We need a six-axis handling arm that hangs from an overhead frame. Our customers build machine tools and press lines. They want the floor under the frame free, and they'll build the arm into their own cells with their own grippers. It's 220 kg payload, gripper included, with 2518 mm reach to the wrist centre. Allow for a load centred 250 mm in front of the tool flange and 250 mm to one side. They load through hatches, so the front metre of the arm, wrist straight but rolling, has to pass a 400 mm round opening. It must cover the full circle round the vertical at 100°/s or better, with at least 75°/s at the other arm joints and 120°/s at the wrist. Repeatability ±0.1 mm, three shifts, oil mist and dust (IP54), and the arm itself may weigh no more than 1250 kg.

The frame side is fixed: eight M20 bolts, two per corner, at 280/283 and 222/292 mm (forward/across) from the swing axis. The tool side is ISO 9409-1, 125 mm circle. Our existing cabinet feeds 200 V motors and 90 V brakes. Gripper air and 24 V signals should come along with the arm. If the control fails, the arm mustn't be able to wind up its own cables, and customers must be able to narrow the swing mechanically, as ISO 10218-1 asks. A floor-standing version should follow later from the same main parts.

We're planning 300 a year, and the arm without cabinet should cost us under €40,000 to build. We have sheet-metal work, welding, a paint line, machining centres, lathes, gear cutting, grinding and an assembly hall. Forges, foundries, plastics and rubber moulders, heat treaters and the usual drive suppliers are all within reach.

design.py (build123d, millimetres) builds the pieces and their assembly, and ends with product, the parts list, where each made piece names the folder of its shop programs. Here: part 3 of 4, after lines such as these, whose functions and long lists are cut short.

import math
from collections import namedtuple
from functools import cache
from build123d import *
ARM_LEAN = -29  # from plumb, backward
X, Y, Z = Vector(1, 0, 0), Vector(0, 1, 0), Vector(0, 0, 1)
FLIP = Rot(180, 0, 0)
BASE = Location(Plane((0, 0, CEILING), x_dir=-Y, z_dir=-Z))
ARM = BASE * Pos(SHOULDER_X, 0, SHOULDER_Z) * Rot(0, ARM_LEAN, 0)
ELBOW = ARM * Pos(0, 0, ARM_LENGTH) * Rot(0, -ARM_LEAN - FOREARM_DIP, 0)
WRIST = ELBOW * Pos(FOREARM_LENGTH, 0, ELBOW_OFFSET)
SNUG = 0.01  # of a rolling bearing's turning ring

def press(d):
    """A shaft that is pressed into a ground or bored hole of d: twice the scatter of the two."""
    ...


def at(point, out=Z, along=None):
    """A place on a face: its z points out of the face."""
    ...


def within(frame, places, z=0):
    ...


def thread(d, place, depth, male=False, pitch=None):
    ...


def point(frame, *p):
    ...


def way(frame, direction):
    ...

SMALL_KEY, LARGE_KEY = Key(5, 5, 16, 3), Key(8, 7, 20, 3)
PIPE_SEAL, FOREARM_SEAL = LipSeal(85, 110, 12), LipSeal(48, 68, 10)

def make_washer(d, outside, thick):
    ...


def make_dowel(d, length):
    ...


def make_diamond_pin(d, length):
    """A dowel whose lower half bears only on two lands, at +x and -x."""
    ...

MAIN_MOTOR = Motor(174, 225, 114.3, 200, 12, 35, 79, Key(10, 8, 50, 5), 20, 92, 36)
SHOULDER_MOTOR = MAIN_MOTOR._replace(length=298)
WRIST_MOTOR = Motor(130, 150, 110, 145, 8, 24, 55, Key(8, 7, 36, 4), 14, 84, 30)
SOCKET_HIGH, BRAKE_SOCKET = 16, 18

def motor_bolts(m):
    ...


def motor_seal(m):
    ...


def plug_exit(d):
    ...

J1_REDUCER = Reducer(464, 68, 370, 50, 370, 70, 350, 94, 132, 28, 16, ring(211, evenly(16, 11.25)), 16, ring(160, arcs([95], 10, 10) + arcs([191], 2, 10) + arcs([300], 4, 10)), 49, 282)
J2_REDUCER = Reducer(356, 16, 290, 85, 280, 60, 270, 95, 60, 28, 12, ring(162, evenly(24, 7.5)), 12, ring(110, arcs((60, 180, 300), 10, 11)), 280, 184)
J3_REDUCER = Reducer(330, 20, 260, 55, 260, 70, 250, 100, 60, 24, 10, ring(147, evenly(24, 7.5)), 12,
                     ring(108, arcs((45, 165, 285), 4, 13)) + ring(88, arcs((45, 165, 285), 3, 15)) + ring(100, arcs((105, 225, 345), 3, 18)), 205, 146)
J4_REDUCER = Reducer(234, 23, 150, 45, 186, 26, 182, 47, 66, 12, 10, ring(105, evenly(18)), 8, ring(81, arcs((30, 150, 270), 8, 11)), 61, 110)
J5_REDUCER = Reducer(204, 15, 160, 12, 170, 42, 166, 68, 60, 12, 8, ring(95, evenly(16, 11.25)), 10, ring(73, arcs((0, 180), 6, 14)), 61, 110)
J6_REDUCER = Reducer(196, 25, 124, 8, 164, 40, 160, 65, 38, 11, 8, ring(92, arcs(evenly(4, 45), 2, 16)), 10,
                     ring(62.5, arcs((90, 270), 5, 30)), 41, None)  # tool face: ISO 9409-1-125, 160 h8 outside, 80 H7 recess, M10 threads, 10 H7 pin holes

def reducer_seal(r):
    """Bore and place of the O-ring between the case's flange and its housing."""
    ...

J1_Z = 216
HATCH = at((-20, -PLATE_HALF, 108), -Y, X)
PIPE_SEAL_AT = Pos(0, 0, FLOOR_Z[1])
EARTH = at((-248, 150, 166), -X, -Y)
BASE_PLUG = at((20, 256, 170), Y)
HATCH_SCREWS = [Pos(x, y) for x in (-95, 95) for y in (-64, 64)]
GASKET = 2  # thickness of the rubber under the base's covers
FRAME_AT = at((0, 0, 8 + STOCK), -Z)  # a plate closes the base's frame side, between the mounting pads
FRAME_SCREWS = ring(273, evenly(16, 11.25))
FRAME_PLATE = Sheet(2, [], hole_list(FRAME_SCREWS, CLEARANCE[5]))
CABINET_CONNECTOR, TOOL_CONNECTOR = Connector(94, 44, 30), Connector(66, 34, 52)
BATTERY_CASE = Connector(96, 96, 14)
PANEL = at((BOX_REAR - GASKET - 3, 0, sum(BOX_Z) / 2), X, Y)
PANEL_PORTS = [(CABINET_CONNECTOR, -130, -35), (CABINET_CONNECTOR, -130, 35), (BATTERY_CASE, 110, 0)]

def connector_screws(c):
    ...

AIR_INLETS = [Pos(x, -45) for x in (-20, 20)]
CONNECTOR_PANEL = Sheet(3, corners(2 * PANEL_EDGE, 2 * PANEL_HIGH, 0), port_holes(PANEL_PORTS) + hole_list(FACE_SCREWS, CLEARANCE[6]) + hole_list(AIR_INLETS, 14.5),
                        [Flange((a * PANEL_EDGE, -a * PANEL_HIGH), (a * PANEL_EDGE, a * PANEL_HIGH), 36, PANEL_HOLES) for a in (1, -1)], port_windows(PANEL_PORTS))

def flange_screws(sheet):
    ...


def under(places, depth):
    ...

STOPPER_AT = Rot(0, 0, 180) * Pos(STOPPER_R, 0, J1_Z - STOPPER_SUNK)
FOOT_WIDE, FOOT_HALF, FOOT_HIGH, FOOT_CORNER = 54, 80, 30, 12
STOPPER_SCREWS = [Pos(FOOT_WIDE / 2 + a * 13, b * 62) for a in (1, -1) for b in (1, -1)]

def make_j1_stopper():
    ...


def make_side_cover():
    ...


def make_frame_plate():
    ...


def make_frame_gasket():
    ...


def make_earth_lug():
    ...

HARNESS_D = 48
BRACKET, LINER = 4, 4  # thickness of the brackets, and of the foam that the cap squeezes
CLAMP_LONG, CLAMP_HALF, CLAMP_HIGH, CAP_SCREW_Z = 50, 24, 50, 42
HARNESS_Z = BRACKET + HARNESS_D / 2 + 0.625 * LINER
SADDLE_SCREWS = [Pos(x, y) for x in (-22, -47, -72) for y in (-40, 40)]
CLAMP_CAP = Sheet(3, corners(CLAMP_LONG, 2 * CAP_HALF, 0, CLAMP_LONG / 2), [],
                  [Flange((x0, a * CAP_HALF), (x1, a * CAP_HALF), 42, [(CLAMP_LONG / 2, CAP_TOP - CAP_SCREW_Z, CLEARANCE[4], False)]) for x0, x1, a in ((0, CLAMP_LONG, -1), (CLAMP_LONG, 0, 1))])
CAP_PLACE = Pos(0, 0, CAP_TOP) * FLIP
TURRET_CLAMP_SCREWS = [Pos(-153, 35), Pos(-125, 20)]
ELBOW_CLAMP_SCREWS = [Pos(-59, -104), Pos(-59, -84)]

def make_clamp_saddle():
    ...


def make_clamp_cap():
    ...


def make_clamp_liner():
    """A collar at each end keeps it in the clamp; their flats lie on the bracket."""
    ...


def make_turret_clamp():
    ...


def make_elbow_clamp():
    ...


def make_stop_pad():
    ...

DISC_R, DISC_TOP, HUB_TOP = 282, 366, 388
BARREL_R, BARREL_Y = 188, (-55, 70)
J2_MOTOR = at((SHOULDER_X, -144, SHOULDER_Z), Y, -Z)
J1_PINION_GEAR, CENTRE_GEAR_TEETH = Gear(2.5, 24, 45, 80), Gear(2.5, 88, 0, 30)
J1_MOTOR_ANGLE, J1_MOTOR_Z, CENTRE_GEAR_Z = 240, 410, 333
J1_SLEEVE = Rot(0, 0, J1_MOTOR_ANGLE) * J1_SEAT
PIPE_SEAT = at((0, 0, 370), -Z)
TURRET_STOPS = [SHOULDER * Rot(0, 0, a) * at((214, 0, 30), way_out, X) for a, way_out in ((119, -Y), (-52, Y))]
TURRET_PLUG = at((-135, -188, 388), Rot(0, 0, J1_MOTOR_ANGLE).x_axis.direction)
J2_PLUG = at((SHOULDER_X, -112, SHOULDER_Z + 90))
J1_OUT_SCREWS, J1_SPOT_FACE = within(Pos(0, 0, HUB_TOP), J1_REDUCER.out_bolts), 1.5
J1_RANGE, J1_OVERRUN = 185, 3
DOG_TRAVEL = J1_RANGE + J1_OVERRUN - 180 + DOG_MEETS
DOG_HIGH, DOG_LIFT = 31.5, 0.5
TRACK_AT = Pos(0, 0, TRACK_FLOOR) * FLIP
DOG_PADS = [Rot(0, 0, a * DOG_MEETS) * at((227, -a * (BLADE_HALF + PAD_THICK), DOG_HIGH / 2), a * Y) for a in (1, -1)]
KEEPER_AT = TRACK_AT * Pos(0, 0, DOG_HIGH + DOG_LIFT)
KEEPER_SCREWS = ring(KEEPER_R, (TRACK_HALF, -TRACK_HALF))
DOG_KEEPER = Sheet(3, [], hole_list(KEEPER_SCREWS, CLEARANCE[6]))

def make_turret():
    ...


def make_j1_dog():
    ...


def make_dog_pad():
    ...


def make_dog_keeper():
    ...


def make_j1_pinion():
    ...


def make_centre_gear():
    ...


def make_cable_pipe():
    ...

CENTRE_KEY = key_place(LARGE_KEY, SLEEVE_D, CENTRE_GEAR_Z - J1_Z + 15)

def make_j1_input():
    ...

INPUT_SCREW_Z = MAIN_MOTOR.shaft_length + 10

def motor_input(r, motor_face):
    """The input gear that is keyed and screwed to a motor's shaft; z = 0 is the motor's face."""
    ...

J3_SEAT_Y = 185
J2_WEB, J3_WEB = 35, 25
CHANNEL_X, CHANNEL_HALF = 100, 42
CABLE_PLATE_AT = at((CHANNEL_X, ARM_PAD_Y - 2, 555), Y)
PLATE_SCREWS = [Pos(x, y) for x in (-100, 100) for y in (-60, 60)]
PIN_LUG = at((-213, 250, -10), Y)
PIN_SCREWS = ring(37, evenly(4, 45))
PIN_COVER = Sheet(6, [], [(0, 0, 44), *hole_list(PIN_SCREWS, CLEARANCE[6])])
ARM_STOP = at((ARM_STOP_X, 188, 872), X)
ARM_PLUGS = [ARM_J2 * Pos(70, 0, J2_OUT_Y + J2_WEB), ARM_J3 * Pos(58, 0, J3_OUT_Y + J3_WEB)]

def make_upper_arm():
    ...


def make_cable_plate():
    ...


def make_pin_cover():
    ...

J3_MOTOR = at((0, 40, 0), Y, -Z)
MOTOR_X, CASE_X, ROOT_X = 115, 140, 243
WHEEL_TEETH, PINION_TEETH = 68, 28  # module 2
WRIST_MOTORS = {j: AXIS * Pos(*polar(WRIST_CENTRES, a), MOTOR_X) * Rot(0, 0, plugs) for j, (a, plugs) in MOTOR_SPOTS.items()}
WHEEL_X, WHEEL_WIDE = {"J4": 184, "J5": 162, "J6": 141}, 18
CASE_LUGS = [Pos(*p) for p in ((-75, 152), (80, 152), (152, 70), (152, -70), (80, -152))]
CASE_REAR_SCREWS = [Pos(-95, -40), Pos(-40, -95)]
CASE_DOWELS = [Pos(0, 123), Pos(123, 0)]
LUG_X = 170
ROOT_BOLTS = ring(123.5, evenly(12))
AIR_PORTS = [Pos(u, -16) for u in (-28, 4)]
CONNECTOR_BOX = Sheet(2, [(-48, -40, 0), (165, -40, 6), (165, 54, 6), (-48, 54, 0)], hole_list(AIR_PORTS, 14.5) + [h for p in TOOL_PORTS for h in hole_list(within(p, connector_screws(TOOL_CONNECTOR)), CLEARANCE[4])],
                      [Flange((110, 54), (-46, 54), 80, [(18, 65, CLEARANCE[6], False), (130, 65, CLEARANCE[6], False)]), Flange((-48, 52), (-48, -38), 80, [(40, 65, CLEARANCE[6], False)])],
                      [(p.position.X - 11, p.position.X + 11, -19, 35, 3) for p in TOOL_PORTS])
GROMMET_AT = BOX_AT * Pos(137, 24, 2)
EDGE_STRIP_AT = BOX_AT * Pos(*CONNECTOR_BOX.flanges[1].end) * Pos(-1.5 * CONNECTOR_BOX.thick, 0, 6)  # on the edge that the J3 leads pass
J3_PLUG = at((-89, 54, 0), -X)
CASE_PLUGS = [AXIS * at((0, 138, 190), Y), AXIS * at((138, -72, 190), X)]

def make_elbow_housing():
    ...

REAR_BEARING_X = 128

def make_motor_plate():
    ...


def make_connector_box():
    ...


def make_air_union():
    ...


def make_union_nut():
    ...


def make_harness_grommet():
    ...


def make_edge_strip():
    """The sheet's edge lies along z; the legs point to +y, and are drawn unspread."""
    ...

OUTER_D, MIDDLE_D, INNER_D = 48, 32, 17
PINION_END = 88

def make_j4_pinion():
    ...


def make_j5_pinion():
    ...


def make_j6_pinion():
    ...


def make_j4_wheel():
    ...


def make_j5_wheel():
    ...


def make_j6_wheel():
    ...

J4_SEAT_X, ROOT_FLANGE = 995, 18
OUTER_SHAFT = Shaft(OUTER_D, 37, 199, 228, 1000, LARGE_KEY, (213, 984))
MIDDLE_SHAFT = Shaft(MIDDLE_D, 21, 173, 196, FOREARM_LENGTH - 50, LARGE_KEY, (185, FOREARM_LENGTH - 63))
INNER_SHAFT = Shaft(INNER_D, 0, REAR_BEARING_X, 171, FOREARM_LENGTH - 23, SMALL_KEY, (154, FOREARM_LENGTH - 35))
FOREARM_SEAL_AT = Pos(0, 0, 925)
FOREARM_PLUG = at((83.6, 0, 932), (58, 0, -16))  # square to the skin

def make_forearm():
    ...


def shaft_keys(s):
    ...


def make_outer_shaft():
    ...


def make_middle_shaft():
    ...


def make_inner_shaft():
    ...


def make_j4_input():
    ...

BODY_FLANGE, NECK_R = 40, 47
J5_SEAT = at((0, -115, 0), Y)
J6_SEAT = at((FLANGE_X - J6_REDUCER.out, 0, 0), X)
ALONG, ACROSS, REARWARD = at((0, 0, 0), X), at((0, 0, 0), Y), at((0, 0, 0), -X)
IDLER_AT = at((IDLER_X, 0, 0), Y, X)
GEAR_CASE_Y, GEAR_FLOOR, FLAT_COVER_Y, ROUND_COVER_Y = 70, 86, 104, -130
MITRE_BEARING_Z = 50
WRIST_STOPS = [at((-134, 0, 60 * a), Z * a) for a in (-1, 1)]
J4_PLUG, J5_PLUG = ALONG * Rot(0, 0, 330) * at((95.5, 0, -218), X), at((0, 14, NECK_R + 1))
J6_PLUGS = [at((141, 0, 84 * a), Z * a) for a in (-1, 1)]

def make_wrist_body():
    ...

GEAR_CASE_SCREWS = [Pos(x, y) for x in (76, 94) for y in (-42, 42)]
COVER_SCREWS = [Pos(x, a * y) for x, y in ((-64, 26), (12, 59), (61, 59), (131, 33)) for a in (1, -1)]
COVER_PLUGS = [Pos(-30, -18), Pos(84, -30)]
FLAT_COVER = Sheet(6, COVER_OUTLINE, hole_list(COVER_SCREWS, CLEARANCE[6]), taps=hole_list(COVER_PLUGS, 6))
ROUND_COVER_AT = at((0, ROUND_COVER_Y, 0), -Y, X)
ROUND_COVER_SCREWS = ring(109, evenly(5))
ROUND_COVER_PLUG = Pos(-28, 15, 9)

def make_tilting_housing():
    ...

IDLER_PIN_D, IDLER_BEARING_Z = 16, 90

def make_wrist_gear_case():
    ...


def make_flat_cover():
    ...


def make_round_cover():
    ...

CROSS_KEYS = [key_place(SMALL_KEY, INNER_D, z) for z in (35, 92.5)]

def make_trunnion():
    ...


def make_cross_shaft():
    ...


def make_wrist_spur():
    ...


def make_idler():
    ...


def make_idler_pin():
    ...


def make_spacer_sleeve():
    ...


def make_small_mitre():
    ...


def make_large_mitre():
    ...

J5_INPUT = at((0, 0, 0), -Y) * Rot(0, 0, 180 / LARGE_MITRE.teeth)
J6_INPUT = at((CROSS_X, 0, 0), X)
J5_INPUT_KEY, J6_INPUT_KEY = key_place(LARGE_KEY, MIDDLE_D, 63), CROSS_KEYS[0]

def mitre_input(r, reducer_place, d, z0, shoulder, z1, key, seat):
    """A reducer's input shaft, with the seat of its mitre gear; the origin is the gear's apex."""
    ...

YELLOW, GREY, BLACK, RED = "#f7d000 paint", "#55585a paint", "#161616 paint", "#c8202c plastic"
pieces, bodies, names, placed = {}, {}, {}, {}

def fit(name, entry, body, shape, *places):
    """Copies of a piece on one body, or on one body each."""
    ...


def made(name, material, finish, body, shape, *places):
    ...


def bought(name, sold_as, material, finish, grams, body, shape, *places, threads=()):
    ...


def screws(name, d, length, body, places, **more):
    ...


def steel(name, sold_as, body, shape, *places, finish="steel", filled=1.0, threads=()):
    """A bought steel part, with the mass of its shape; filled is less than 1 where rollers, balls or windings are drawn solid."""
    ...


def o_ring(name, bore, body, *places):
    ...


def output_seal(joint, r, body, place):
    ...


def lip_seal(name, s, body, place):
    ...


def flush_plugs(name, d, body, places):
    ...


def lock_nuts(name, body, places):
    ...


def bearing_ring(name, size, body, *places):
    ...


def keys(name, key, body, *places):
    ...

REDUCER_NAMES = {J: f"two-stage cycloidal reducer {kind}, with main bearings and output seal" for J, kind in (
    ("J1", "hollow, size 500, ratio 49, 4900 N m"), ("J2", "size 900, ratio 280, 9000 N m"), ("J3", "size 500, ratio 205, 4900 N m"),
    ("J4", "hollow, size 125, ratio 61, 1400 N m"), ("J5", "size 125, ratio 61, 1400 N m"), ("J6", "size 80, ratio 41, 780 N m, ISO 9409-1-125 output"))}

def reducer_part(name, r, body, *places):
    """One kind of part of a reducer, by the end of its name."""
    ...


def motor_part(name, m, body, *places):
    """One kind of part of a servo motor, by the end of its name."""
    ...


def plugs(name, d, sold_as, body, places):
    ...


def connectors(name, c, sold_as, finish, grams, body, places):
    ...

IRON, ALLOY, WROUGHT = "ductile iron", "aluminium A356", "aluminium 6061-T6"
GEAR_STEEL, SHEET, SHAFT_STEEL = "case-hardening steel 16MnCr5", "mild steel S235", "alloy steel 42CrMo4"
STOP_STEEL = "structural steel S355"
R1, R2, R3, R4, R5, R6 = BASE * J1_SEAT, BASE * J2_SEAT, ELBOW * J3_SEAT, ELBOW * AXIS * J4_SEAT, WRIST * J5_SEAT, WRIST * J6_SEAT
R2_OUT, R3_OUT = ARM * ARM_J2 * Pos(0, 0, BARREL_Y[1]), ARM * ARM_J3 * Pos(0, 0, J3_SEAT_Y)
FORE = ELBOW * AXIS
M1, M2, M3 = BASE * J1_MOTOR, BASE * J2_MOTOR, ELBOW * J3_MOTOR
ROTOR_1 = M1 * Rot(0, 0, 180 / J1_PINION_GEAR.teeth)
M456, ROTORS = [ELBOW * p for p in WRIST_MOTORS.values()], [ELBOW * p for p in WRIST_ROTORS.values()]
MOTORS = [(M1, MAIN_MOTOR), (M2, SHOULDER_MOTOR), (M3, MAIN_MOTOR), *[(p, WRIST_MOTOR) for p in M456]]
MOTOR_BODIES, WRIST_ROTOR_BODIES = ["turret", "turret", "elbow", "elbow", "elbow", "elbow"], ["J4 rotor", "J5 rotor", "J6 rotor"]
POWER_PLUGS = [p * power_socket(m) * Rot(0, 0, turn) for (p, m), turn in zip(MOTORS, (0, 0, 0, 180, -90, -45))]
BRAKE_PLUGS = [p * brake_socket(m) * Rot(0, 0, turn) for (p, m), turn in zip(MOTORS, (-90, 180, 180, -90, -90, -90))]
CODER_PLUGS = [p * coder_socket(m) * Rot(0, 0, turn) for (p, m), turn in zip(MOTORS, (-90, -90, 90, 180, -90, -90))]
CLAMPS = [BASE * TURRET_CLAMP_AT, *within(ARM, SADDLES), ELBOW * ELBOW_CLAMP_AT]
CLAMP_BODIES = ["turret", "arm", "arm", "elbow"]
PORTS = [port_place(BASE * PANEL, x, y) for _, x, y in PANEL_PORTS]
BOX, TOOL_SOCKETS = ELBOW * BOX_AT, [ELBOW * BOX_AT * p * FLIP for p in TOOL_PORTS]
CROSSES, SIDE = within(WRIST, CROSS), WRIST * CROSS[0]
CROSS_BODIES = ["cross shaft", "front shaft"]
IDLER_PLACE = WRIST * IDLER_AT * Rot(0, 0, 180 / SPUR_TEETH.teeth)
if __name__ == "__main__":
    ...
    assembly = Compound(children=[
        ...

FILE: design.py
        *made("Side cover", SHEET, GREY, "base", make_side_cover(), BASE * HATCH * Pos(0, 0, GASKET)),  # Side cover
        *screws("Side cover screw, thread lock", 8, 16, "base", within(BASE * HATCH, HATCH_SCREWS, GASKET + 3)),  # Side cover screw, thread lock
        *made("Frame gasket", "rubber NBR", "black rubber", "base", make_frame_gasket(), BASE * FRAME_AT),  # Frame gasket
        *made("Frame plate", SHEET, GREY, "base", make_frame_plate(), BASE * FRAME_AT * Pos(0, 0, GASKET)),  # Frame plate
        *screws("Frame plate screw, thread lock", 5, 12, "base", within(BASE * FRAME_AT, FRAME_SCREWS, GASKET + FRAME_PLATE.thick)),  # Frame plate screw, thread lock
        *connectors("Cabinet socket", CABINET_CONNECTOR, "keyed rectangular panel socket, 40 A 400 V power and signal inserts", "#9a9da0 paint", 350, "base", PORTS[:2]),  # Cabinet socket
        *connectors("Battery case", BATTERY_CASE, "encoder backup battery case with four 1.5 V D cells", "black plastic", 750, "base", PORTS[2:]),  # Battery case
        *screws("Socket screw", 4, 12, "base", [s for p, (c, _, _) in zip(PORTS, PANEL_PORTS) for s in within(p, connector_screws(c), 4)]),  # Socket screw
        *lock_nuts("Socket nut", "base", [s for p, (c, _, _) in zip(PORTS, PANEL_PORTS) for s in within(p, connector_screws(c), -CONNECTOR_PANEL.thick)]),  # Socket nut
        *bought("Earth lug", "ring terminal M6, 6 mm2", "copper", "zinc steel", 3, "base", make_earth_lug(), BASE * EARTH),  # Earth lug
        *screws("Earth screw, thread lock", 6, 12, "base", [BASE * EARTH * Pos(0, 0, 1)]),  # Earth screw, thread lock
        *lip_seal("Pipe seal", PIPE_SEAL, "base", BASE * PIPE_SEAL_AT),  # Pipe seal
        *flush_plugs("Flush grease plug, thread sealant", 10, ["turret", *["elbow"] * 4, "wrist"], [BASE * J2_PLUG, *within(ELBOW, [J3_PLUG, *CASE_PLUGS]), FORE * FOREARM_PLUG, WRIST * J4_PLUG]),  # Flush grease plug, thread sealant
        *flush_plugs("Small flush grease plug, thread sealant", 6, ["wrist", "tilt", "tilt"], within(WRIST, [J5_PLUG, *J6_PLUGS])),  # Small flush grease plug, thread sealant
        *screws("Grease plug, thread sealant", 10, 12, ["base", "turret", "arm", "arm"], [BASE * BASE_PLUG, BASE * TURRET_PLUG, *within(ARM, ARM_PLUGS)]),  # Grease plug, thread sealant
        # J1
        *reducer_part("J1 reducer case", J1_REDUCER, "base", R1),  # J1 reducer case
        *reducer_part("J1 main bearing outer ring", J1_REDUCER, "base", R1),  # J1 main bearing outer ring
        *reducer_part("J1 main bearing inner ring", J1_REDUCER, "turret", R1),  # J1 main bearing inner ring
        *reducer_part("J1 reducer output", J1_REDUCER, "turret", R1),  # J1 reducer output
        *reducer_part("J1 cycloid disc", J1_REDUCER, "turret", R1),  # J1 cycloid disc
        *reducer_part("J1 crankshaft", J1_REDUCER, "turret", R1),  # J1 crankshaft
        *steel("J1 reducer input", REDUCER_NAMES["J1"], "J1 input", make_j1_input(), BASE * J1_SLEEVE),  # J1 reducer input
        *o_ring("J1 O-ring", reducer_seal(J1_REDUCER)[0], "base", R1 * reducer_seal(J1_REDUCER)[1]),  # J1 O-ring
        *output_seal("J1", J1_REDUCER, "turret", R1),  # J1 output O-ring
        *screws("J1 case screw", 16, 100, "base", within(R1, J1_REDUCER.case_bolts, J1_REDUCER.thick)),  # J1 case screw
        *made("Centre gear", GEAR_STEEL, "steel", "J1 input", make_centre_gear(), BASE * J1_SLEEVE * Pos(0, 0, CENTRE_GEAR_Z - J1_Z)),  # Centre gear
        *made("Turret", IRON, YELLOW, "turret", make_turret(), BASE),  # Turret
        *screws("J1 output screw", 16, 100, "turret", within(BASE, under(J1_OUT_SCREWS, J1_SPOT_FACE))),  # J1 output screw
        *made("Cable pipe", SHEET, "blackened steel", "turret", make_cable_pipe(), BASE * PIPE_SEAT),  # Cable pipe
        *made("J1 pinion", GEAR_STEEL, "steel", "J1 rotor", make_j1_pinion(), ROTOR_1),  # J1 pinion
        *made("J1 stopper", STOP_STEEL, BLACK, "base", make_j1_stopper(), BASE * STOPPER_AT),  # J1 stopper
        *screws("Stopper screw, thread lock", 16, 55, "base", within(BASE * STOPPER_AT, STOPPER_SCREWS, FOOT_HIGH)),  # Stopper screw, thread lock
        *made("J1 dog", STOP_STEEL, "blackened steel", "J1 dog", make_j1_dog(), BASE * TRACK_AT),  # J1 dog
        *made("Dog pad", "rubber NBR", "black rubber", "J1 dog", make_dog_pad(), *within(BASE * TRACK_AT, DOG_PADS)),  # Dog pad
        *made("Dog keeper", SHEET, "blackened steel", "turret", make_dog_keeper(), BASE * KEEPER_AT),  # Dog keeper
        *screws("Keeper screw, thread lock", 6, 16, "turret", within(BASE * KEEPER_AT, KEEPER_SCREWS, DOG_KEEPER.thick)),  # Keeper screw, thread lock
        # the J1 and J3 motors
        *motor_part("Main motor case", MAIN_MOTOR, ["turret", "elbow"], M1, M3),  # Main motor case
        *motor_part("Main motor stator", MAIN_MOTOR, ["turret", "elbow"], M1, M3),  # Main motor stator
        *motor_part("Main motor bearing", MAIN_MOTOR, ["turret", "elbow"], M1, M3),  # Main motor bearing
        *motor_part("Main motor shaft seal", MAIN_MOTOR, ["turret", "elbow"], M1, M3),  # Main motor shaft seal
        *motor_part("Main motor brake", MAIN_MOTOR, ["turret", "elbow"], M1, M3),  # Main motor brake
        *motor_part("Main motor encoder cap", MAIN_MOTOR, ["turret", "elbow"], M1, M3),  # Main motor encoder cap
        *motor_part("Main motor encoder board", MAIN_MOTOR, ["turret", "elbow"], M1, M3),  # Main motor encoder board
        *motor_part("Main motor rotor", MAIN_MOTOR, ["J1 rotor", "J3 rotor"], ROTOR_1, M3),  # Main motor rotor
        *o_ring("Large motor O-ring", motor_seal(MAIN_MOTOR), MOTOR_BODIES[:3], M1, M2, M3),  # Large motor O-ring
        *screws("Large motor screw", 12, 40, ["turret"] * 8 + ["elbow"] * 4, [s for p, m in MOTORS[:3] for s in within(p * FLIP, motor_bolts(m), m.flange)]),  # Large motor screw
        # J2
        *reducer_part("J2 reducer case", J2_REDUCER, "turret", R2),  # J2 reducer case
        *reducer_part("J2 main bearing outer ring", J2_REDUCER, "turret", R2),  # J2 main bearing outer ring
        *reducer_part("J2 main bearing inner ring", J2_REDUCER, "arm", R2_OUT),  # J2 main bearing inner ring
        *reducer_part("J2 reducer output", J2_REDUCER, "arm", R2_OUT),  # J2 reducer output
        *reducer_part("J2 cycloid disc", J2_REDUCER, "arm", R2_OUT),  # J2 cycloid disc
        *reducer_part("J2 crankshaft", J2_REDUCER, "arm", R2_OUT),  # J2 crankshaft
        *steel("J2 reducer input", REDUCER_NAMES["J2"], "J2 rotor", motor_input(J2_REDUCER, BARREL_Y[1] - J2_MOTOR.position.Y), M2),  # J2 reducer input
        *o_ring("J2 O-ring", reducer_seal(J2_REDUCER)[0], "turret", R2 * reducer_seal(J2_REDUCER)[1]),  # J2 O-ring
        *output_seal("J2", J2_REDUCER, "arm", R2_OUT),  # J2 output O-ring
        *screws("J2 case screw", 12, 40, "turret", within(R2, J2_REDUCER.case_bolts, J2_REDUCER.thick)),  # J2 case screw
        *motor_part("Shoulder motor case", SHOULDER_MOTOR, "turret", M2),  # Shoulder motor case
        *motor_part("Shoulder motor stator", SHOULDER_MOTOR, "turret", M2),  # Shoulder motor stator
        *motor_part("Shoulder motor bearing", SHOULDER_MOTOR, "turret", M2),  # Shoulder motor bearing
        *motor_part("Shoulder motor shaft seal", SHOULDER_MOTOR, "turret", M2),  # Shoulder motor shaft seal
        *motor_part("Shoulder motor brake", SHOULDER_MOTOR, "turret", M2),  # Shoulder motor brake

        *motor_part("Shoulder motor encoder cap", SHOULDER_MOTOR, "turret", M2),  # Shoulder motor encoder cap
        *motor_part("Shoulder motor encoder board", SHOULDER_MOTOR, "turret", M2),  # Shoulder motor encoder board
        *motor_part("Shoulder motor rotor", SHOULDER_MOTOR, "J2 rotor", M2),  # Shoulder motor rotor
        *made("Upper arm", IRON, YELLOW, "arm", make_upper_arm(), ARM),  # Upper arm
        *screws("J2 output screw", 12, 60, "arm", within(R2_OUT, J2_REDUCER.out_bolts, J2_REDUCER.out + J2_WEB), material="steel 10.9"),  # J2 output screw
        *made("Pin cover", SHEET, "blackened steel", "arm", make_pin_cover(), ARM * PIN_LUG),  # Pin cover
        *screws("Pin cover screw", 6, 16, "arm", within(ARM * PIN_LUG, PIN_SCREWS, PIN_COVER.thick)),  # Pin cover screw
        *made("Cable plate", SHEET, YELLOW, "arm", make_cable_plate(), ARM * CABLE_PLATE_AT),  # Cable plate
        *screws("Cable plate screw, thread lock", 8, 16, "arm", within(ARM * CABLE_PLATE_AT, PLATE_SCREWS, 3)),  # Cable plate screw, thread lock
        # J3
        *reducer_part("J3 reducer case", J3_REDUCER, "elbow", R3),  # J3 reducer case
        *reducer_part("J3 main bearing outer ring", J3_REDUCER, "elbow", R3),  # J3 main bearing outer ring
        *reducer_part("J3 main bearing inner ring", J3_REDUCER, "arm", R3_OUT),  # J3 main bearing inner ring
        *reducer_part("J3 reducer output", J3_REDUCER, "arm", R3_OUT),  # J3 reducer output
        *reducer_part("J3 cycloid disc", J3_REDUCER, "arm", R3_OUT),  # J3 cycloid disc
        *reducer_part("J3 crankshaft", J3_REDUCER, "arm", R3_OUT),  # J3 crankshaft
        *steel("J3 reducer input", REDUCER_NAMES["J3"], "J3 rotor", motor_input(J3_REDUCER, J3_SEAT_Y - J3_MOTOR.position.Y), M3),  # J3 reducer input
        *o_ring("J3 O-ring", reducer_seal(J3_REDUCER)[0], "elbow", R3 * reducer_seal(J3_REDUCER)[1]),  # J3 O-ring
        *output_seal("J3", J3_REDUCER, "arm", R3_OUT),  # J3 output O-ring
        *screws("Input gear screw, thread lock", 8, 25, ["J2 rotor", "J3 rotor"], [p * Pos(0, 0, INPUT_SCREW_Z) for p in (M2, M3)]),  # Input gear screw, thread lock
        *screws("J3 case screw", 10, 40, "elbow", within(R3, J3_REDUCER.case_bolts, J3_REDUCER.thick)),  # J3 case screw
        *screws("J3 output screw", 12, 50, "arm", within(R3_OUT, J3_REDUCER.out_bolts, J3_REDUCER.out + J3_WEB)),  # J3 output screw
        *made("Elbow housing", ALLOY, YELLOW, "elbow", make_elbow_housing(), ELBOW),  # Elbow housing
        # wrist motors, wheels and shafts
        *made("Motor plate", ALLOY, YELLOW, "elbow", make_motor_plate(), FORE),  # Motor plate
        *fit("Plate dowel", {"bought": "ISO2338 8x20"}, "elbow", make_dowel(8, 20), *within(FORE, CASE_DOWELS[:1], CASE_X - 10)),  # Plate dowel
        *steel("Diamond pin", "diamond locating pin 8x24", "elbow", make_diamond_pin(8, 24), FORE * CASE_DOWELS[1] * Pos(0, 0, CASE_X - 12) * Rot(0, 0, 45)),  # Diamond pin
        *screws("Motor plate screw", 10, 50, "elbow", within(FORE, CASE_LUGS, LUG_X) + [p * FLIP for p in within(FORE, CASE_REAR_SCREWS, MOTOR_X)]),  # Motor plate screw
        *motor_part("Wrist motor case", WRIST_MOTOR, "elbow", *M456),  # Wrist motor case
        *motor_part("Wrist motor stator", WRIST_MOTOR, "elbow", *M456),  # Wrist motor stator
        *motor_part("Wrist motor bearing", WRIST_MOTOR, "elbow", *M456),  # Wrist motor bearing
        *motor_part("Wrist motor shaft seal", WRIST_MOTOR, "elbow", *M456),  # Wrist motor shaft seal
        *motor_part("Wrist motor brake", WRIST_MOTOR, "elbow", *M456),  # Wrist motor brake
        *motor_part("Wrist motor encoder cap", WRIST_MOTOR, "elbow", *M456),  # Wrist motor encoder cap
        *motor_part("Wrist motor encoder board", WRIST_MOTOR, "elbow", *M456),  # Wrist motor encoder board
        *motor_part("Wrist motor rotor", WRIST_MOTOR, WRIST_ROTOR_BODIES, *ROTORS),  # Wrist motor rotor
        *o_ring("Wrist motor O-ring", motor_seal(WRIST_MOTOR), "elbow", *M456),  # Wrist motor O-ring
        *screws("Wrist motor screw", 8, 30, "elbow", [s for p, m in MOTORS[3:] for s in within(p * FLIP, motor_bolts(m), m.flange)]),  # Wrist motor screw
        *made("J4 pinion", GEAR_STEEL, "steel", "J4 rotor", make_j4_pinion(), ROTORS[0]),  # J4 pinion
        *made("J5 pinion", GEAR_STEEL, "steel", "J5 rotor", make_j5_pinion(), ROTORS[1]),  # J5 pinion
        *made("J6 pinion", GEAR_STEEL, "steel", "J6 rotor", make_j6_pinion(), ROTORS[2]),  # J6 pinion
        *steel("End washer", "shaft end washer 9x44x4", ["J1 rotor", *WRIST_ROTOR_BODIES], make_washer(8, 44, 4), ROTOR_1 * Pos(0, 0, J1_PINION_GEAR.z1), *[p * Pos(0, 0, PINION_END) for p in ROTORS]),  # End washer
        *screws("J1 pinion screw, thread lock", 8, 20, "J1 rotor", [ROTOR_1 * Pos(0, 0, J1_PINION_GEAR.z1 + 4)]),  # J1 pinion screw, thread lock
        *screws("Wrist pinion screw, thread lock", 8, 55, WRIST_ROTOR_BODIES, [p * Pos(0, 0, PINION_END + 4) for p in ROTORS]),  # Wrist pinion screw, thread lock
        *made("J4 wheel", GEAR_STEEL, "steel", "outer shaft", make_j4_wheel(), FORE),  # J4 wheel
        *made("J5 wheel", GEAR_STEEL, "steel", "middle shaft", make_j5_wheel(), FORE),  # J5 wheel
        *made("J6 wheel", GEAR_STEEL, "steel", "inner shaft", make_j6_wheel(), FORE),  # J6 wheel
        *made("Outer shaft", SHAFT_STEEL, "steel", "outer shaft", make_outer_shaft(), FORE),  # Outer shaft
        *made("Middle shaft", SHAFT_STEEL, "steel", "middle shaft", make_middle_shaft(), FORE),  # Middle shaft
        *made("Inner shaft", SHAFT_STEEL, "steel", "inner shaft", make_inner_shaft(), FORE),  # Inner shaft
        *bearing_ring("J4 wheel bearing outer ring", "6013", "elbow", FORE * Pos(0, 0, 210)),  # J4 wheel bearing outer ring
        *bearing_ring("J4 wheel bearing inner ring", "6013", "outer shaft", FORE * Pos(0, 0, 210)),  # J4 wheel bearing inner ring
        *bearing_ring("J5 wheel bearing outer ring", "6909", "outer shaft", FORE * Pos(0, 0, WHEEL_X["J4"])),  # J5 wheel bearing outer ring
        *bearing_ring("J5 wheel bearing inner ring", "6909", "middle shaft", FORE * Pos(0, 0, WHEEL_X["J4"])),  # J5 wheel bearing inner ring
        *bearing_ring("J6 wheel bearing outer ring", "6906", "middle shaft", FORE * Pos(0, 0, WHEEL_X["J5"])),  # J6 wheel bearing outer ring
        *bearing_ring("J6 wheel bearing inner ring", "6906", "inner shaft", FORE * Pos(0, 0, WHEEL_X["J5"])),  # J6 wheel bearing inner ring
        *bearing_ring("Rear bearing outer ring", "6003", "elbow", FORE * Pos(0, 0, REAR_BEARING_X)),  # Rear bearing outer ring
        *bearing_ring("Rear bearing inner ring", "6003", "inner shaft", FORE * Pos(0, 0, REAR_BEARING_X)),  # Rear bearing inner ring
        *keys("Large key", LARGE_KEY, ["J1 input", *["outer shaft"] * 2, *["middle shaft"] * 2, "J5 input"], BASE * J1_SLEEVE * CENTRE_KEY, *within(FORE, shaft_keys(OUTER_SHAFT) + shaft_keys(MIDDLE_SHAFT)), WRIST * J5_INPUT * J5_INPUT_KEY),  # Large key
        *keys("Small key", SMALL_KEY, [*["inner shaft"] * 2, *["cross shaft"] * 2, *["front shaft"] * 2, "J6 input"], *within(FORE, shaft_keys(INNER_SHAFT)), *[c * k for c in CROSSES for k in CROSS_KEYS], WRIST * J6_INPUT * J6_INPUT_KEY),  # Small key
        *made("Forearm", ALLOY, YELLOW, "elbow", make_forearm(), FORE),  # Forearm
        *lip_seal("Forearm seal", FOREARM_SEAL, "elbow", FORE * FOREARM_SEAL_AT),  # Forearm seal
        *screws("Forearm screw", 12, 40, "elbow", within(FORE, ROOT_BOLTS, ROOT_X + ROOT_FLANGE)),  # Forearm screw
        # J4
        *reducer_part("J4 reducer case", J4_REDUCER, "elbow", R4),  # J4 reducer case
        *reducer_part("J4 main bearing outer ring", J4_REDUCER, "elbow", R4),  # J4 main bearing outer ring
        *reducer_part("J4 main bearing inner ring", J4_REDUCER, "wrist", R4),  # J4 main bearing inner ring
        *reducer_part("J4 reducer output", J4_REDUCER, "wrist", R4),  # J4 reducer output
        *reducer_part("J4 cycloid disc", J4_REDUCER, "wrist", R4),  # J4 cycloid disc
        *reducer_part("J4 crankshaft", J4_REDUCER, "wrist", R4),  # J4 crankshaft
        *steel("J4 reducer input", REDUCER_NAMES["J4"], "outer shaft", make_j4_input(), R4),  # J4 reducer input
        *o_ring("J4 O-ring", reducer_seal(J4_REDUCER)[0], "elbow", R4 * reducer_seal(J4_REDUCER)[1]),  # J4 O-ring
        *output_seal("J4", J4_REDUCER, "wrist", R4),  # J4 output O-ring
        *screws("J4 case screw", 10, 40, "elbow", within(R4, J4_REDUCER.case_bolts, J4_REDUCER.thick)),  # J4 case screw
        *made("Wrist body", IRON, YELLOW, "wrist", make_wrist_body(), WRIST),  # Wrist body
        *screws("J4 output screw", 8, 55, "wrist", within(R4, J4_REDUCER.out_bolts, J4_REDUCER.out + BODY_FLANGE)),  # J4 output screw
        *made("Large mitre gear", GEAR_STEEL, "steel", ["middle shaft", "J5 input"], make_large_mitre(), WRIST * REARWARD, WRIST * J5_INPUT),  # Large mitre gear
        *made("Small mitre gear", GEAR_STEEL, "steel", ["inner shaft", *CROSS_BODIES, "J6 input"], make_small_mitre(), WRIST * REARWARD, *CROSSES, WRIST * J6_INPUT),  # Small mitre gear
        *bearing_ring("Large mitre bearing outer ring", "6010", "wrist", WRIST * REARWARD * Pos(0, 0, MITRE_BEARING_Z)),  # Large mitre bearing outer ring
        *bearing_ring("Large mitre bearing inner ring", "6010", "middle shaft", WRIST * REARWARD * Pos(0, 0, MITRE_BEARING_Z)),  # Large mitre bearing inner ring
        *bearing_ring("Small mitre bearing outer ring", "6806", "middle shaft", WRIST * REARWARD * Pos(0, 0, 40)),  # Small mitre bearing outer ring
        *bearing_ring("Small mitre bearing inner ring", "6806", "inner shaft", WRIST * REARWARD * Pos(0, 0, 40)),  # Small mitre bearing inner ring
        *made("Spacer sleeve", WROUGHT, "aluminium", "wrist", make_spacer_sleeve(), WRIST * REARWARD),  # Spacer sleeve
        # J5
        *reducer_part("J5 reducer case", J5_REDUCER, "tilt", R5),  # J5 reducer case
        *reducer_part("J5 main bearing outer ring", J5_REDUCER, "tilt", R5),  # J5 main bearing outer ring
        *reducer_part("J5 main bearing inner ring", J5_REDUCER, "wrist", R5),  # J5 main bearing inner ring
        *reducer_part("J5 reducer output", J5_REDUCER, "wrist", R5),  # J5 reducer output
        *reducer_part("J5 cycloid disc", J5_REDUCER, "wrist", R5),  # J5 cycloid disc
        *reducer_part("J5 crankshaft", J5_REDUCER, "wrist", R5),  # J5 crankshaft
        *steel("J5 reducer input", REDUCER_NAMES["J5"], "J5 input", mitre_input(J5_REDUCER, J5_INPUT.inverse() * J5_SEAT, press(MIDDLE_D), 50, 74.5, 129, LARGE_KEY, J5_INPUT_KEY), WRIST * J5_INPUT),  # J5 reducer input
        *o_ring("J5 O-ring", reducer_seal(J5_REDUCER)[0], "tilt", R5 * reducer_seal(J5_REDUCER)[1]),  # J5 O-ring
        *output_seal("J5", J5_REDUCER, "wrist", R5),  # J5 output O-ring
        *screws("J5 case screw", 8, 30, "tilt", [p * FLIP for p in within(R5, J5_REDUCER.case_bolts)]),  # J5 case screw
        *screws("J5 output screw", 10, 40, "wrist", within(R5, J5_REDUCER.out_bolts, J5_REDUCER.out + 22)),  # J5 output screw
        *made("Tilting housing", IRON, YELLOW, "tilt", make_tilting_housing(), WRIST),  # Tilting housing
        *made("Round cover", WROUGHT, YELLOW, "tilt", make_round_cover(), WRIST * ROUND_COVER_AT),  # Round cover
        *screws("Round cover screw", 5, 12, "tilt", within(WRIST * ROUND_COVER_AT, ROUND_COVER_SCREWS, 4)),  # Round cover screw
        # the drive across the bend to J6; the covers of the grease rooms lie on liquid gasket
        *made("Wrist gear case", WROUGHT, YELLOW, "tilt", make_wrist_gear_case(), SIDE),  # Wrist gear case
        *screws("Gear case screw, thread sealant", 8, 30, "tilt", within(SIDE, GEAR_CASE_SCREWS, GEAR_FLOOR)),  # Gear case screw, thread sealant
        *made("Trunnion", SHAFT_STEEL, "steel", ["wrist", "tilt"], make_trunnion(), *CROSSES),  # Trunnion
        *bearing_ring("Support bearing outer ring", "6909", "tilt", SIDE * Pos(0, 0, GEAR_FLOOR - 14)),  # Support bearing outer ring
        *bearing_ring("Support bearing inner ring", "6909", "wrist", SIDE * Pos(0, 0, GEAR_FLOOR - 14)),  # Support bearing inner ring
        *made("Cross shaft", SHAFT_STEEL, "steel", CROSS_BODIES, make_cross_shaft(), *CROSSES),  # Cross shaft
        *bearing_ring("Cross shaft bearing outer ring", "6003", ["wrist", "wrist", "tilt", "tilt"], *[c * Pos(0, 0, z) for c in CROSSES for z in (49, 74)]),  # Cross shaft bearing outer ring
        *bearing_ring("Cross shaft bearing inner ring", "6003", [b for b in CROSS_BODIES for _ in range(2)], *[c * Pos(0, 0, z) for c in CROSSES for z in (49, 74)]),  # Cross shaft bearing inner ring
        *made("Wrist spur gear", GEAR_STEEL, "steel", CROSS_BODIES, make_wrist_spur(), *CROSSES),  # Wrist spur gear
        *made("Idler pin", SHAFT_STEEL, "steel", "tilt", make_idler_pin(), WRIST * IDLER_AT),  # Idler pin
        *made("Idler gear", GEAR_STEEL, "steel", "idler", make_idler(), IDLER_PLACE),  # Idler gear
        *bearing_ring("Idler bearing outer ring", "6203", "idler", IDLER_PLACE * Pos(0, 0, IDLER_BEARING_Z)),  # Idler bearing outer ring
        *bearing_ring("Idler bearing inner ring", "6203", "tilt", IDLER_PLACE * Pos(0, 0, IDLER_BEARING_Z)),  # Idler bearing inner ring
        *made("Flat cover", SHEET, YELLOW, "tilt", make_flat_cover(), SIDE * Pos(0, 0, FLAT_COVER_Y)),  # Flat cover
        *screws("Flat cover screw", 6, 16, "tilt", within(SIDE, COVER_SCREWS, FLAT_COVER_Y + FLAT_COVER.thick)),  # Flat cover screw
        *screws("Wrist grease plug, thread sealant", 6, 6, "tilt", [*within(SIDE, COVER_PLUGS, FLAT_COVER_Y + FLAT_COVER.thick), WRIST * ROUND_COVER_AT * ROUND_COVER_PLUG]),  # Wrist grease plug, thread sealant
        # J6
        *reducer_part("J6 reducer case", J6_REDUCER, "tilt", R6),  # J6 reducer case
        *reducer_part("J6 main bearing outer ring", J6_REDUCER, "tilt", R6),  # J6 main bearing outer ring
        *reducer_part("J6 main bearing inner ring", J6_REDUCER, "flange", R6),  # J6 main bearing inner ring
        *reducer_part("J6 reducer output", J6_REDUCER, "flange", R6),  # J6 reducer output
        *reducer_part("J6 cycloid disc", J6_REDUCER, "flange", R6),  # J6 cycloid disc
        *reducer_part("J6 crankshaft", J6_REDUCER, "flange", R6),  # J6 crankshaft
        *steel("J6 reducer input", REDUCER_NAMES["J6"], "J6 input", mitre_input(J6_REDUCER, J6_INPUT.inverse() * J6_SEAT, INNER_D + SNUG, 23, 49, 95, SMALL_KEY, J6_INPUT_KEY), WRIST * J6_INPUT),  # J6 reducer input
        *o_ring("J6 O-ring", reducer_seal(J6_REDUCER)[0], "tilt", R6 * reducer_seal(J6_REDUCER)[1]),  # J6 O-ring
        *screws("J6 case screw", 8, 40, "tilt", within(R6, J6_REDUCER.case_bolts, J6_REDUCER.thick)),  # J6 case screw
        # harness, plugs and stops
        *made("Turret clamp", SHEET, YELLOW, "turret", make_turret_clamp(), CLAMPS[0]),  # Turret clamp
        *made("Clamp saddle", SHEET, YELLOW, "arm", make_clamp_saddle(), *CLAMPS[1:3]),  # Clamp saddle
        *made("Elbow clamp", SHEET, YELLOW, "elbow", make_elbow_clamp(), CLAMPS[3]),  # Elbow clamp
        *bought("Clamp liner", "slit foam rubber cable bush 48 x 56, with collars", "foam EPDM", "black rubber", 6, CLAMP_BODIES, make_clamp_liner(), *[c * at((0, 0, HARNESS_Z), X) for c in CLAMPS]),  # Clamp liner
        *made("Clamp cap", SHEET, YELLOW, CLAMP_BODIES, make_clamp_cap(), *[c * CAP_PLACE for c in CLAMPS]),  # Clamp cap
        *screws("Cap screw, thread lock", 4, 8, [b for b in CLAMP_BODIES for _ in range(2)], [c * CAP_PLACE * s for c in CLAMPS for s in flange_screws(CLAMP_CAP)]),  # Cap screw, thread lock
        *screws("Saddle screw, thread lock", 6, 16, "arm", [s for c in CLAMPS[1:3] for s in within(c, SADDLE_SCREWS, BRACKET)]),  # Saddle screw, thread lock
        *screws("Clamp screw, thread lock", 8, 16, ["turret"] * 2 + ["elbow"] * 2, [p * FLIP for p in within(CLAMPS[0], TURRET_CLAMP_SCREWS) + within(CLAMPS[3], ELBOW_CLAMP_SCREWS)]),  # Clamp screw, thread lock
        *made("Connector box", SHEET, YELLOW, "elbow", make_connector_box(), BOX),  # Connector box
        *screws("Box screw, thread lock", 6, 12, "elbow", within(BOX, flange_screws(CONNECTOR_BOX))),  # Box screw, thread lock
        *connectors("Tool socket", TOOL_CONNECTOR, "keyed rectangular panel socket for tool signals, 24 V, with cap", "#a8abae paint", 180, "elbow", TOOL_SOCKETS),  # Tool socket
        *screws("Tool socket screw", 4, 12, "elbow", [s for p in TOOL_SOCKETS for s in within(p, connector_screws(TOOL_CONNECTOR), 4)]),  # Tool socket screw
        *lock_nuts("Tool socket nut", "elbow", [s for p in TOOL_SOCKETS for s in within(p, connector_screws(TOOL_CONNECTOR), -CONNECTOR_BOX.thick)]),  # Tool socket nut
        *bought("Air union", "bulkhead air union M14x1, 8 mm", "brass", "brass", 45, ["elbow", "elbow", "base", "base"], make_air_union(), *[BOX * p * FLIP for p in AIR_PORTS], *[BASE * PANEL * p * FLIP for p in AIR_INLETS], threads=[thread(14, Pos(), 12, True, 1)]),  # Air union
        *bought("Union nut", "lock nut M14x1", "brass", "brass", 7, ["elbow", "elbow", "base", "base"], make_union_nut(), *within(BOX, AIR_PORTS, 2), *within(BASE * PANEL, AIR_INLETS, CONNECTOR_PANEL.thick), threads=[thread(14, Pos(0, 0, 5), 5, pitch=1)]),  # Union nut
        *bought("Harness grommet", "rubber end grommet for 48 mm cable sleeve", "rubber CR", "black rubber", 55, "elbow", make_harness_grommet(), ELBOW * GROMMET_AT),  # Harness grommet
        *bought("Edge strip", "self-gripping clip-on edge protector strip for 2 mm sheet, 44 long", "rubber EPDM", "black rubber", 2, "elbow", make_edge_strip(), ELBOW * EDGE_STRIP_AT),  # Edge strip
        *plugs("Large power plug", MAIN_MOTOR.socket, "keyed angled motor power plug, 4 poles, 46 A", MOTOR_BODIES[:3], POWER_PLUGS[:3]),  # Large power plug
        *plugs("Wrist power plug", WRIST_MOTOR.socket, "keyed angled motor power plug, 4 poles, 23 A", "elbow", POWER_PLUGS[3:]),  # Wrist power plug
        *plugs("Brake plug", BRAKE_SOCKET, "keyed angled brake plug, 90 V DC", MOTOR_BODIES, BRAKE_PLUGS),  # Brake plug
        *plugs("Encoder plug", BRAKE_SOCKET, "keyed angled encoder plug, 10 poles", MOTOR_BODIES, CODER_PLUGS),  # Encoder plug
        *made("Stop pad", "rubber NBR", "black rubber", ["turret", "turret", "arm", "wrist", "wrist"], make_stop_pad(), *within(BASE, TURRET_STOPS), ARM * ARM_STOP, *within(WRIST, WRIST_STOPS)),  # Stop pad
    ])

    def every(*kinds):
        return [copy for kind in kinds for copy in names.get(kind, [kind])]

    def pressed(*pairs):
        return [[a, b, "press"] for first, second in pairs for a, b in zip(every(first), every(second) * len(every(first)))]

    def hinge(name, on, moves, frame, travel=None):
        joint = {"name": name, "type": "hinge", "on": on, "moves": moves, "at": point(frame, 0, 0, 0), "axis": way(frame, Z)}
        return {**joint, "range": travel} if travel else joint

    def geared(follows, drive, ratio, *between, **more):
        return {"follows": follows, "drive": drive, "ratio": ratio, "between": list(between), **more}

    def put(frame, direction, travel, *kinds):
        return {"put": every(*kinds), "from": way(frame, direction), "travel": travel}

    def led(frame, moves, *kinds):
        return {"put": every(*kinds), "path": [way(frame, move) for move in moves]}

    def group(name, first, *later):
        return {"group": name, "steps": [{"put": every(*first)}, *later]}

    def screwed(kind, *numbers, singly=False):
        """Screws and plugs, each along its own axis; those that point one way go in one step, where there is room."""
        sets = {}
        for copy in [f"{kind}-{n}" for n in numbers] or names[kind]:
            sets.setdefault(copy if singly else tuple(round(v, 4) for v in way(placed[copy], Z)), []).append(copy)
        length = int(pieces[kind]["bought"].rpartition("x")[2]) if pieces[kind]["bought"].startswith("ISO4762") else 14
        return [{"put": copies, "from": way(placed[copies[0]], Z), "travel": length + 2} for copies in sets.values()]

    def reducer_unit(joint):
        """The input gears of J2 and J3 go in with their motors."""
        parts = ["reducer case", "reducer output", "main bearing outer ring", "main bearing inner ring", "cycloid disc", "crankshaft"] + ["reducer input"] * (joint not in ("J2", "J3"))
        return every(*[f"{joint} {part}" for part in parts])

    def with_input(joint, unit, place, n):
        return group(f"{joint} motor", unit, put(place, Z, 80, f"{joint} reducer input"), put(place, Z, 250, f"Input gear screw, thread lock-{n}"))

    def motor_unit(kind, n=1):
        return [f"{kind} {part}-{n}" for part in ("case", "stator", "rotor", "shaft seal", "brake", "encoder cap", "encoder board")] + [f"{kind} bearing-{2 * n - k}" for k in (1, 0)]

    def rings(kind, n=1):
        return [f"{kind} bearing {which} ring-{n}" for which in ("outer", "inner")]

    def with_pinion(joint, kind, n, place, washer, screw):
        return group(f"{joint} motor", motor_unit(kind, n), put(place, Z, 90, f"{joint} pinion"), put(place, Z, 10, f"End washer-{washer}"), put(place, Z, 60, screw))

    def cartridge(n):
        cross = CROSSES[n - 1]
        return group(f"cross shaft {n}", [f"Trunnion-{n}"], put(cross, -Z, 12, *rings("Cross shaft", 2 * n - 1)), put(cross, Z, 65, f"Cross shaft-{n}"),
                     put(cross, Z, 30, *rings("Cross shaft", 2 * n)), put(cross, X, 8, f"Small key-{2 * n + 1}", f"Small key-{2 * n + 2}"))

    def cable(d, finish, *stops):
        """Through (body, place) stops; a stop with a direction keeps it, the others follow their neighbours."""
        spot = [Vector(stop[1]) for stop in stops]
        ways = [Vector(stop[2]) if len(stop) > 2 else (spot[min(k + 1, len(spot) - 1)] - spot[k]).normalized() + (spot[k] - spot[k - 1]).normalized() if 0 < k < len(spot) - 1
                else spot[1] - spot[0] if k == 0 else spot[-1] - spot[-2] for k, stop in enumerate(stops)]
        return {"d": d, "finish": finish, "through": [[stop[0], stop[1], [round(v, 3) for v in w.normalized()]] for stop, w in zip(stops, ways)]}

    def via(body, frame, *spots):
        return [(body, point(frame, *p)) for p in spots]

    def clamped(n, heading=1, across=0):
        return [(CLAMP_BODIES[n], point(CLAMPS[n], x, across, HARNESS_Z), way(CLAMPS[n], X * heading)) for x in (0, CLAMP_LONG)[::heading]]

    def plugged(body, plug, socket):
        return (body, point(plug, *plug_exit(socket)), way(plug, -X))

    def from_base(socket, x, y):
        """From a cabinet socket round the inside of the base, with slack to twist, and up the pipe at (x, y)."""
        return [("base", point(PORTS[socket], x, y / 2, -12), way(BASE, X)), *via("base", BASE, (-290, -95 + 2 * y, 72 + 36 * socket)), ("base", point(BASE, x - 120, y - 25 + x, 32 - x / 2), way(BASE, X + Y / 5)),
                ("base", point(BASE, x, y, 150), way(BASE, Z)), ("turret", point(BASE, x, y, HUB_TOP + 8), way(BASE, Z))]

    def from_box(k, *spots):
        """From the harness's end in the connector box out through its open rear, 10 or more off its edges; the wrist's leads turn in quarter circles side by side."""
        n, z = 42 - 13 * (k % 4), 19 + 11 * (k // 4)
        turn = [("elbow", point(BOX, 60 - n, -48, z + 4), way(BOX, -Y))] if k % 4 else []
        return [("elbow", point(BOX, 108, n, z), way(BOX, -X)), *turn, *via("elbow", ELBOW, *spots)]

    LEAD = "black rubber"
    # Rails, all from the cabinet: 200 V three-phase from one servo amplifier to each motor (J1 and J3 60 A peak, J2 100 A, wrist 35 A) by its power lead;
    # 90 V DC, 0.6 A from the brake output to each brake by its brake lead; 5 V, 0.3 A and the serial line to each encoder by its encoder lead;
    # 6 V from the four cells in the base to the encoders, in the same leads; 24 V, 2 A and air to the tool sockets, in the harness.
    # The leads of J3 to J6 run in the sleeved harness as far as the connector box. The cabinet's two-channel stop circuit cuts the amplifiers and the brake output.
    # Breakers and fuses are in the cabinet. The base is earthed at its own screw, and each motor and the link that it stands on by the fourth core of its power lead.
    # The leads bend on three diameters or more, and the screened encoder leads on about five.
    # Each bundle of leads is drawn as one cable
    cables = [
        *[cable(24, LEAD, *from_base(socket, 12 * k - 2, 15), *via("turret", BASE, (13 * k - 8, 87, 501), (8 + 9 * k, 258, 470 + 9 * k), (84, 357, 442 + 13 * k)), clamped(0, across=11 * k)[0])
          for socket, k in enumerate((1, -1))],
        cable(HARNESS_D, "#b4b4ba rubber", *clamped(0), *via("turret", BASE, (292, 405, 548)), *via("arm", ARM, (-14, 412, 30)), *clamped(1, -1), *via("arm", ARM, (84, 388, 300), (CHANNEL_X, 332, 450), (CHANNEL_X, 332, 665), (106, 384, 805)),
              *clamped(2), *via("arm", ARM, (60, 440, 1060)), *via("elbow", ELBOW, (105, 505, 75), (235, 440, 170)), *clamped(3, -1), *via("elbow", ELBOW, (300, 150, 145), (286, 70, 70), (276, -15, 38)),
              ("elbow", point(ELBOW * GROMMET_AT, 0, 0, 30), way(ELBOW, -Y))),
        cable(13, LEAD, *from_base(0, -22, -14), *via("turret", BASE, (-48, -11, 443), (-158, -11, 448), (-187, -28, 473)), plugged("turret", POWER_PLUGS[0], MAIN_MOTOR.socket)),
        cable(6, LEAD, *from_base(1, -10, -26), *via("turret", BASE, (-29, -3, 450), (-92, 17, 462), (-137, -7, 455)), plugged("turret", BRAKE_PLUGS[0], BRAKE_SOCKET)),
        cable(7, LEAD, *from_base(1, -6, -13), *via("turret", BASE, (-14, 0, 500), (-55, 9, 593), (-93, -15, 645)), plugged("turret", CODER_PLUGS[0], BRAKE_SOCKET)),
        cable(15, LEAD, *from_base(0, 10, -20), *via("turret", BASE, (39, -39, 494), (100, -120, 520), (188, -198, 503), (287, -270, 524)), plugged("turret", POWER_PLUGS[1], MAIN_MOTOR.socket)),
        cable(6, LEAD, *from_base(1, 26, -8), *via("turret", BASE, (54, -22, 492), (114, -113, 522), (190, -220, 521), (274, -276, 542)), plugged("turret", BRAKE_PLUGS[1], BRAKE_SOCKET)),
        cable(7, LEAD, *from_base(1, 26, 6), *via("turret", BASE, (48, -11, 510), (98, -117, 550), (183, -233, 510), (210, -385, 522), (230, -448, 572)), plugged("turret", CODER_PLUGS[1], BRAKE_SOCKET)),
        cable(13, LEAD, *from_box(0, (226, -113, -34), (122, -107, -29), (59, -31, -83), (17, -40, -119)), plugged("elbow", POWER_PLUGS[2], MAIN_MOTOR.socket)),
        cable(6, LEAD, *from_box(8, (178, -96, -44), (106, -101, -67), (30, -89, -105)), plugged("elbow", BRAKE_PLUGS[2], BRAKE_SOCKET)),
        cable(7, LEAD, *from_box(4, (174, -101, -32), (119, -125, -43), (79, -189, -69)), plugged("elbow", CODER_PLUGS[2], BRAKE_SOCKET)),
        cable(10, LEAD, *from_box(1, (91, -194, 59), (24, -231, 87), (-110, -168, 127), (-147, -3, 161), (-103, 54, 179)), plugged("elbow", POWER_PLUGS[3], WRIST_MOTOR.socket)),
        cable(6, LEAD, *from_box(5, (100, -168, 59), (19, -237, 97), (-130, -170, 119), (-150, 20, 165), (-60, 130, 195), (38, 146, 196)), plugged("elbow", BRAKE_PLUGS[3], BRAKE_SOCKET)),
        cable(7, LEAD, *from_box(9, (98, -152, 49), (34, -227, 74), (-115, -180, 123), (-170, -10, 198), (-140, 50, 215)), plugged("elbow", CODER_PLUGS[3], BRAKE_SOCKET)),
        cable(10, LEAD, *from_box(2, (105, -175, 64), (53, -213, 126), (11, -189, 189)), plugged("elbow", POWER_PLUGS[4], WRIST_MOTOR.socket)),
        cable(6, LEAD, *from_box(6, (112, -161, 79), (93, -186, 150), (76, -171, 220)), plugged("elbow", BRAKE_PLUGS[4], BRAKE_SOCKET)),
        cable(7, LEAD, *from_box(10, (103, -153, 83), (20, -228, 124), (-50, -178, 190)), plugged("elbow", CODER_PLUGS[4], BRAKE_SOCKET)),
        cable(10, LEAD, *from_box(3, (110, -164, 66), (79, -174, 88)), plugged("elbow", POWER_PLUGS[5], WRIST_MOTOR.socket)),
        cable(6, LEAD, *from_box(7, (116, -125, 45), (84, -153, 81)), plugged("elbow", BRAKE_PLUGS[5], BRAKE_SOCKET)),
        cable(7, LEAD, *from_box(11, (105, -109, 39), (81, -219, 39), (-22, -254, 31), (-78, -200, 50)), plugged("elbow", CODER_PLUGS[5], BRAKE_SOCKET)),
        *[cable(3, colour, ("base", point(PORTS[2], 15 * k, 0, -70), way(BASE, X)), *via("base", BASE, (-338, 70, 130 + 4 * k), (-365, -60, 156 + 4 * k)), ("base", point(PORTS[1], 35, -4 * k, -12), way(BASE, -X)))
          for k, colour in ((1, "red plastic"), (-1, "black plastic"))],
        cable(5, "#8cbe28 plastic", ("base", point(BASE * EARTH, 22, 0, 3.5), way(BASE, -Y)), *via("base", BASE, (-285, 20, 160), (-350, -85, 100)), ("base", point(PORTS[0], 35, 0, -12), way(BASE, -X))),
        cable(6, LEAD, ("elbow", point(BOX, 108, 10, 42), way(BOX, -X)), ("elbow", point(TOOL_SOCKETS[0], 0, 0, -12), way(BOX, -Z))),
        cable(5, LEAD, ("elbow", point(TOOL_SOCKETS[0], 14, 0, -12), way(BOX, Z)), ("elbow", point(BOX, 67, 22, 36), way(BOX, X)), ("elbow", point(TOOL_SOCKETS[1], 14, 0, -12), way(BOX, -Z))),
        *[cable(8, "blue plastic", ("elbow", point(BOX, 108, 4 - 9 * k, 54), way(BOX, -X)), ("elbow", point(BOX * port, 46, 8 - 8 * k, 58), way(BOX, -X)), ("elbow", point(BOX * port, 0, 0, 12), way(BOX, -Z))) for k, port in enumerate(AIR_PORTS)],
        # the air's way from the base panel up the pipe and into the harness
        *[cable(8, "blue plastic", ("base", point(BASE * PANEL * port, 0, 0, 12), way(BASE, X)), *via("base", BASE, rear), ("base", point(BASE, *low), way(BASE, X)),
                ("base", point(BASE, x, y, 150), way(BASE, Z)), ("turret", point(BASE, x, y, HUB_TOP + 8), way(BASE, Z)), *via("turret", BASE, *spots),
                ("turret", point(CLAMPS[0], 0, across, HARNESS_Z + 16), way(CLAMPS[0], X)))
          for port, rear, low, x, y, spots, across in (
              (AIR_INLETS[0], (-290, -20, 90), (-147, -18, 68), -27, -1, [(-8, 76, 522), (33, 254, 492), (100, 338, 453)], 6),
              (AIR_INLETS[1], (-290, 30, 62), (-122, 34, 33), -2, 28, [(-8, 95, 483), (22, 256, 456), (100, 338, 440)], -6))],
    ]

    spur, first = WHEEL_TEETH / PINION_TEETH, CENTRE_GEAR_TEETH.teeth / J1_PINION_GEAR.teeth
    product = {
        "name": "Ceiling-mounted six-axis industrial robot arm, 220 kg payload",
        "yearly": 300,
        "pieces": pieces,
        "bodies": bodies,
        "stands": False,
        "mounted": ["Base-1"],  # its eight M20 bolts belong to the overhead frame
        "joins": pressed(  # the round dowel is m6, and is drawn at its nominal size
            ("Cable pipe", "Turret"), ("Centre gear", "J1 reducer input"), ("Plate dowel", "Elbow housing"), ("Diamond pin", "Elbow housing"), ("Pipe seal", "Base"), ("Forearm seal", "Forearm"),
            ("J4 wheel", "Outer shaft"), ("J5 wheel", "Middle shaft"), ("J6 wheel", "Inner shaft"),
            ("J4 wheel bearing outer ring", "Elbow housing"), ("J4 wheel bearing inner ring", "J4 wheel"), ("J5 wheel bearing inner ring", "J5 wheel"),
            ("J6 wheel bearing inner ring", "J6 wheel"), ("Rear bearing inner ring", "Inner shaft"),
            ("Large mitre bearing inner ring", "Large mitre gear-1"), ("Small mitre bearing outer ring", "Large mitre gear-1"), ("Small mitre bearing inner ring", "Small mitre gear-1"),
            ("Large mitre gear-2", "J5 reducer input"), ("Small mitre gear-2", "Cross shaft-1"), ("Small mitre gear-3", "Cross shaft-2"), ("Small mitre gear-4", "J6 reducer input"),
            ("Trunnion-1", "Wrist body"), ("Trunnion-2", "Tilting housing"), ("Support bearing outer ring", "Wrist gear case"), ("Support bearing inner ring", "Trunnion-1"), ("Wrist spur gear", "Cross shaft"),
            *[(f"Cross shaft bearing outer ring-{n + 1}", f"Trunnion-{n // 2 + 1}") for n in range(4)], *[(f"Cross shaft bearing inner ring-{n + 1}", f"Cross shaft-{n // 2 + 1}") for n in range(4)],
            ("Idler pin", "Wrist gear case"), ("Idler bearing inner ring", "Idler pin"), ("Idler bearing outer ring", "Idler gear"))
        + [[pad, on, "glue"] for pad, on in zip(every("Stop pad", "Harness grommet"), every("Turret", "Turret", "Upper arm", "Wrist body", "Wrist body", "Connector box"))]
        + [[pad, "J1 dog-1", "glue"] for pad in every("Dog pad")]
        + [[gasket, "Base-1", "glue"] for gasket in every("Panel gasket", "Side gasket", "Frame gasket")]
        + [[f"{kind} bearing outer ring-1", seat, "glue"] for kind, seat in (("J5 wheel", "J4 wheel-1"), ("J6 wheel", "J5 wheel-1"))]  # oil-proof retaining compound, against creep
        + [["Edge strip-1", "Connector box-1", "clamp"]],
        "joints": [
            hinge("J1", "base", "turret", R1, [-J1_RANGE, J1_RANGE]),  # J4 and J6 have only the controller's limits; J1, J2, J3 and J5 meet a padded stop beyond theirs
            hinge("J2", "turret", "arm", R2, [-78.5 - ARM_LEAN, 57.5 - ARM_LEAN]),  # 136 degrees; the forward end gives the wrist centre its reach of 2518
            hinge("J3", "arm", "elbow", R3, [-241, 71]),  # 312 degrees, of which the controller bars the last where the forearm would meet the turret
            hinge("J4", "elbow", "wrist", R4, [-360, 360]),
            hinge("J5", "wrist", "tilt", R5, [-125, 125]),
            hinge("J6", "tilt", "flange", R6, [-360, 360]),
            hinge("J1 dog", "turret", "J1 dog", BASE * TRACK_AT * Pos(0, 0, DOG_HIGH / 2), [-DOG_TRAVEL, DOG_TRAVEL]),
            hinge("J1 input", "turret", "J1 input", R1),
            hinge("J1 rotor", "turret", "J1 rotor", M1 * FLIP),
            hinge("J2 rotor", "turret", "J2 rotor", M2),
            hinge("J3 rotor", "elbow", "J3 rotor", M3),
            *[hinge(body, "elbow", body, place) for body, place in zip(WRIST_ROTOR_BODIES, M456)],
            hinge("outer shaft", "elbow", "outer shaft", R4),
            hinge("middle shaft", "elbow", "middle shaft", WRIST * ALONG),
            hinge("inner shaft", "elbow", "inner shaft", WRIST * ALONG),
            hinge("J5 input", "wrist", "J5 input", R5),
            hinge("cross shaft", "tilt", "cross shaft", CROSSES[0]),
            hinge("idler", "tilt", "idler", IDLER_PLACE),
            hinge("front shaft", "tilt", "front shaft", CROSSES[1]),
            hinge("J6 input", "tilt", "J6 input", R6),
        ],
        "stops": [{"joint": "J1 dog", "at": a * DOG_TRAVEL, "between": [pad, "Turret-1"]} for a, pad in zip((1, -1), every("Dog pad"))],
        "followers": [{"joint": "J1 dog", "between": ["J1 dog-1", "J1 stopper-1"], "pushed": True}],
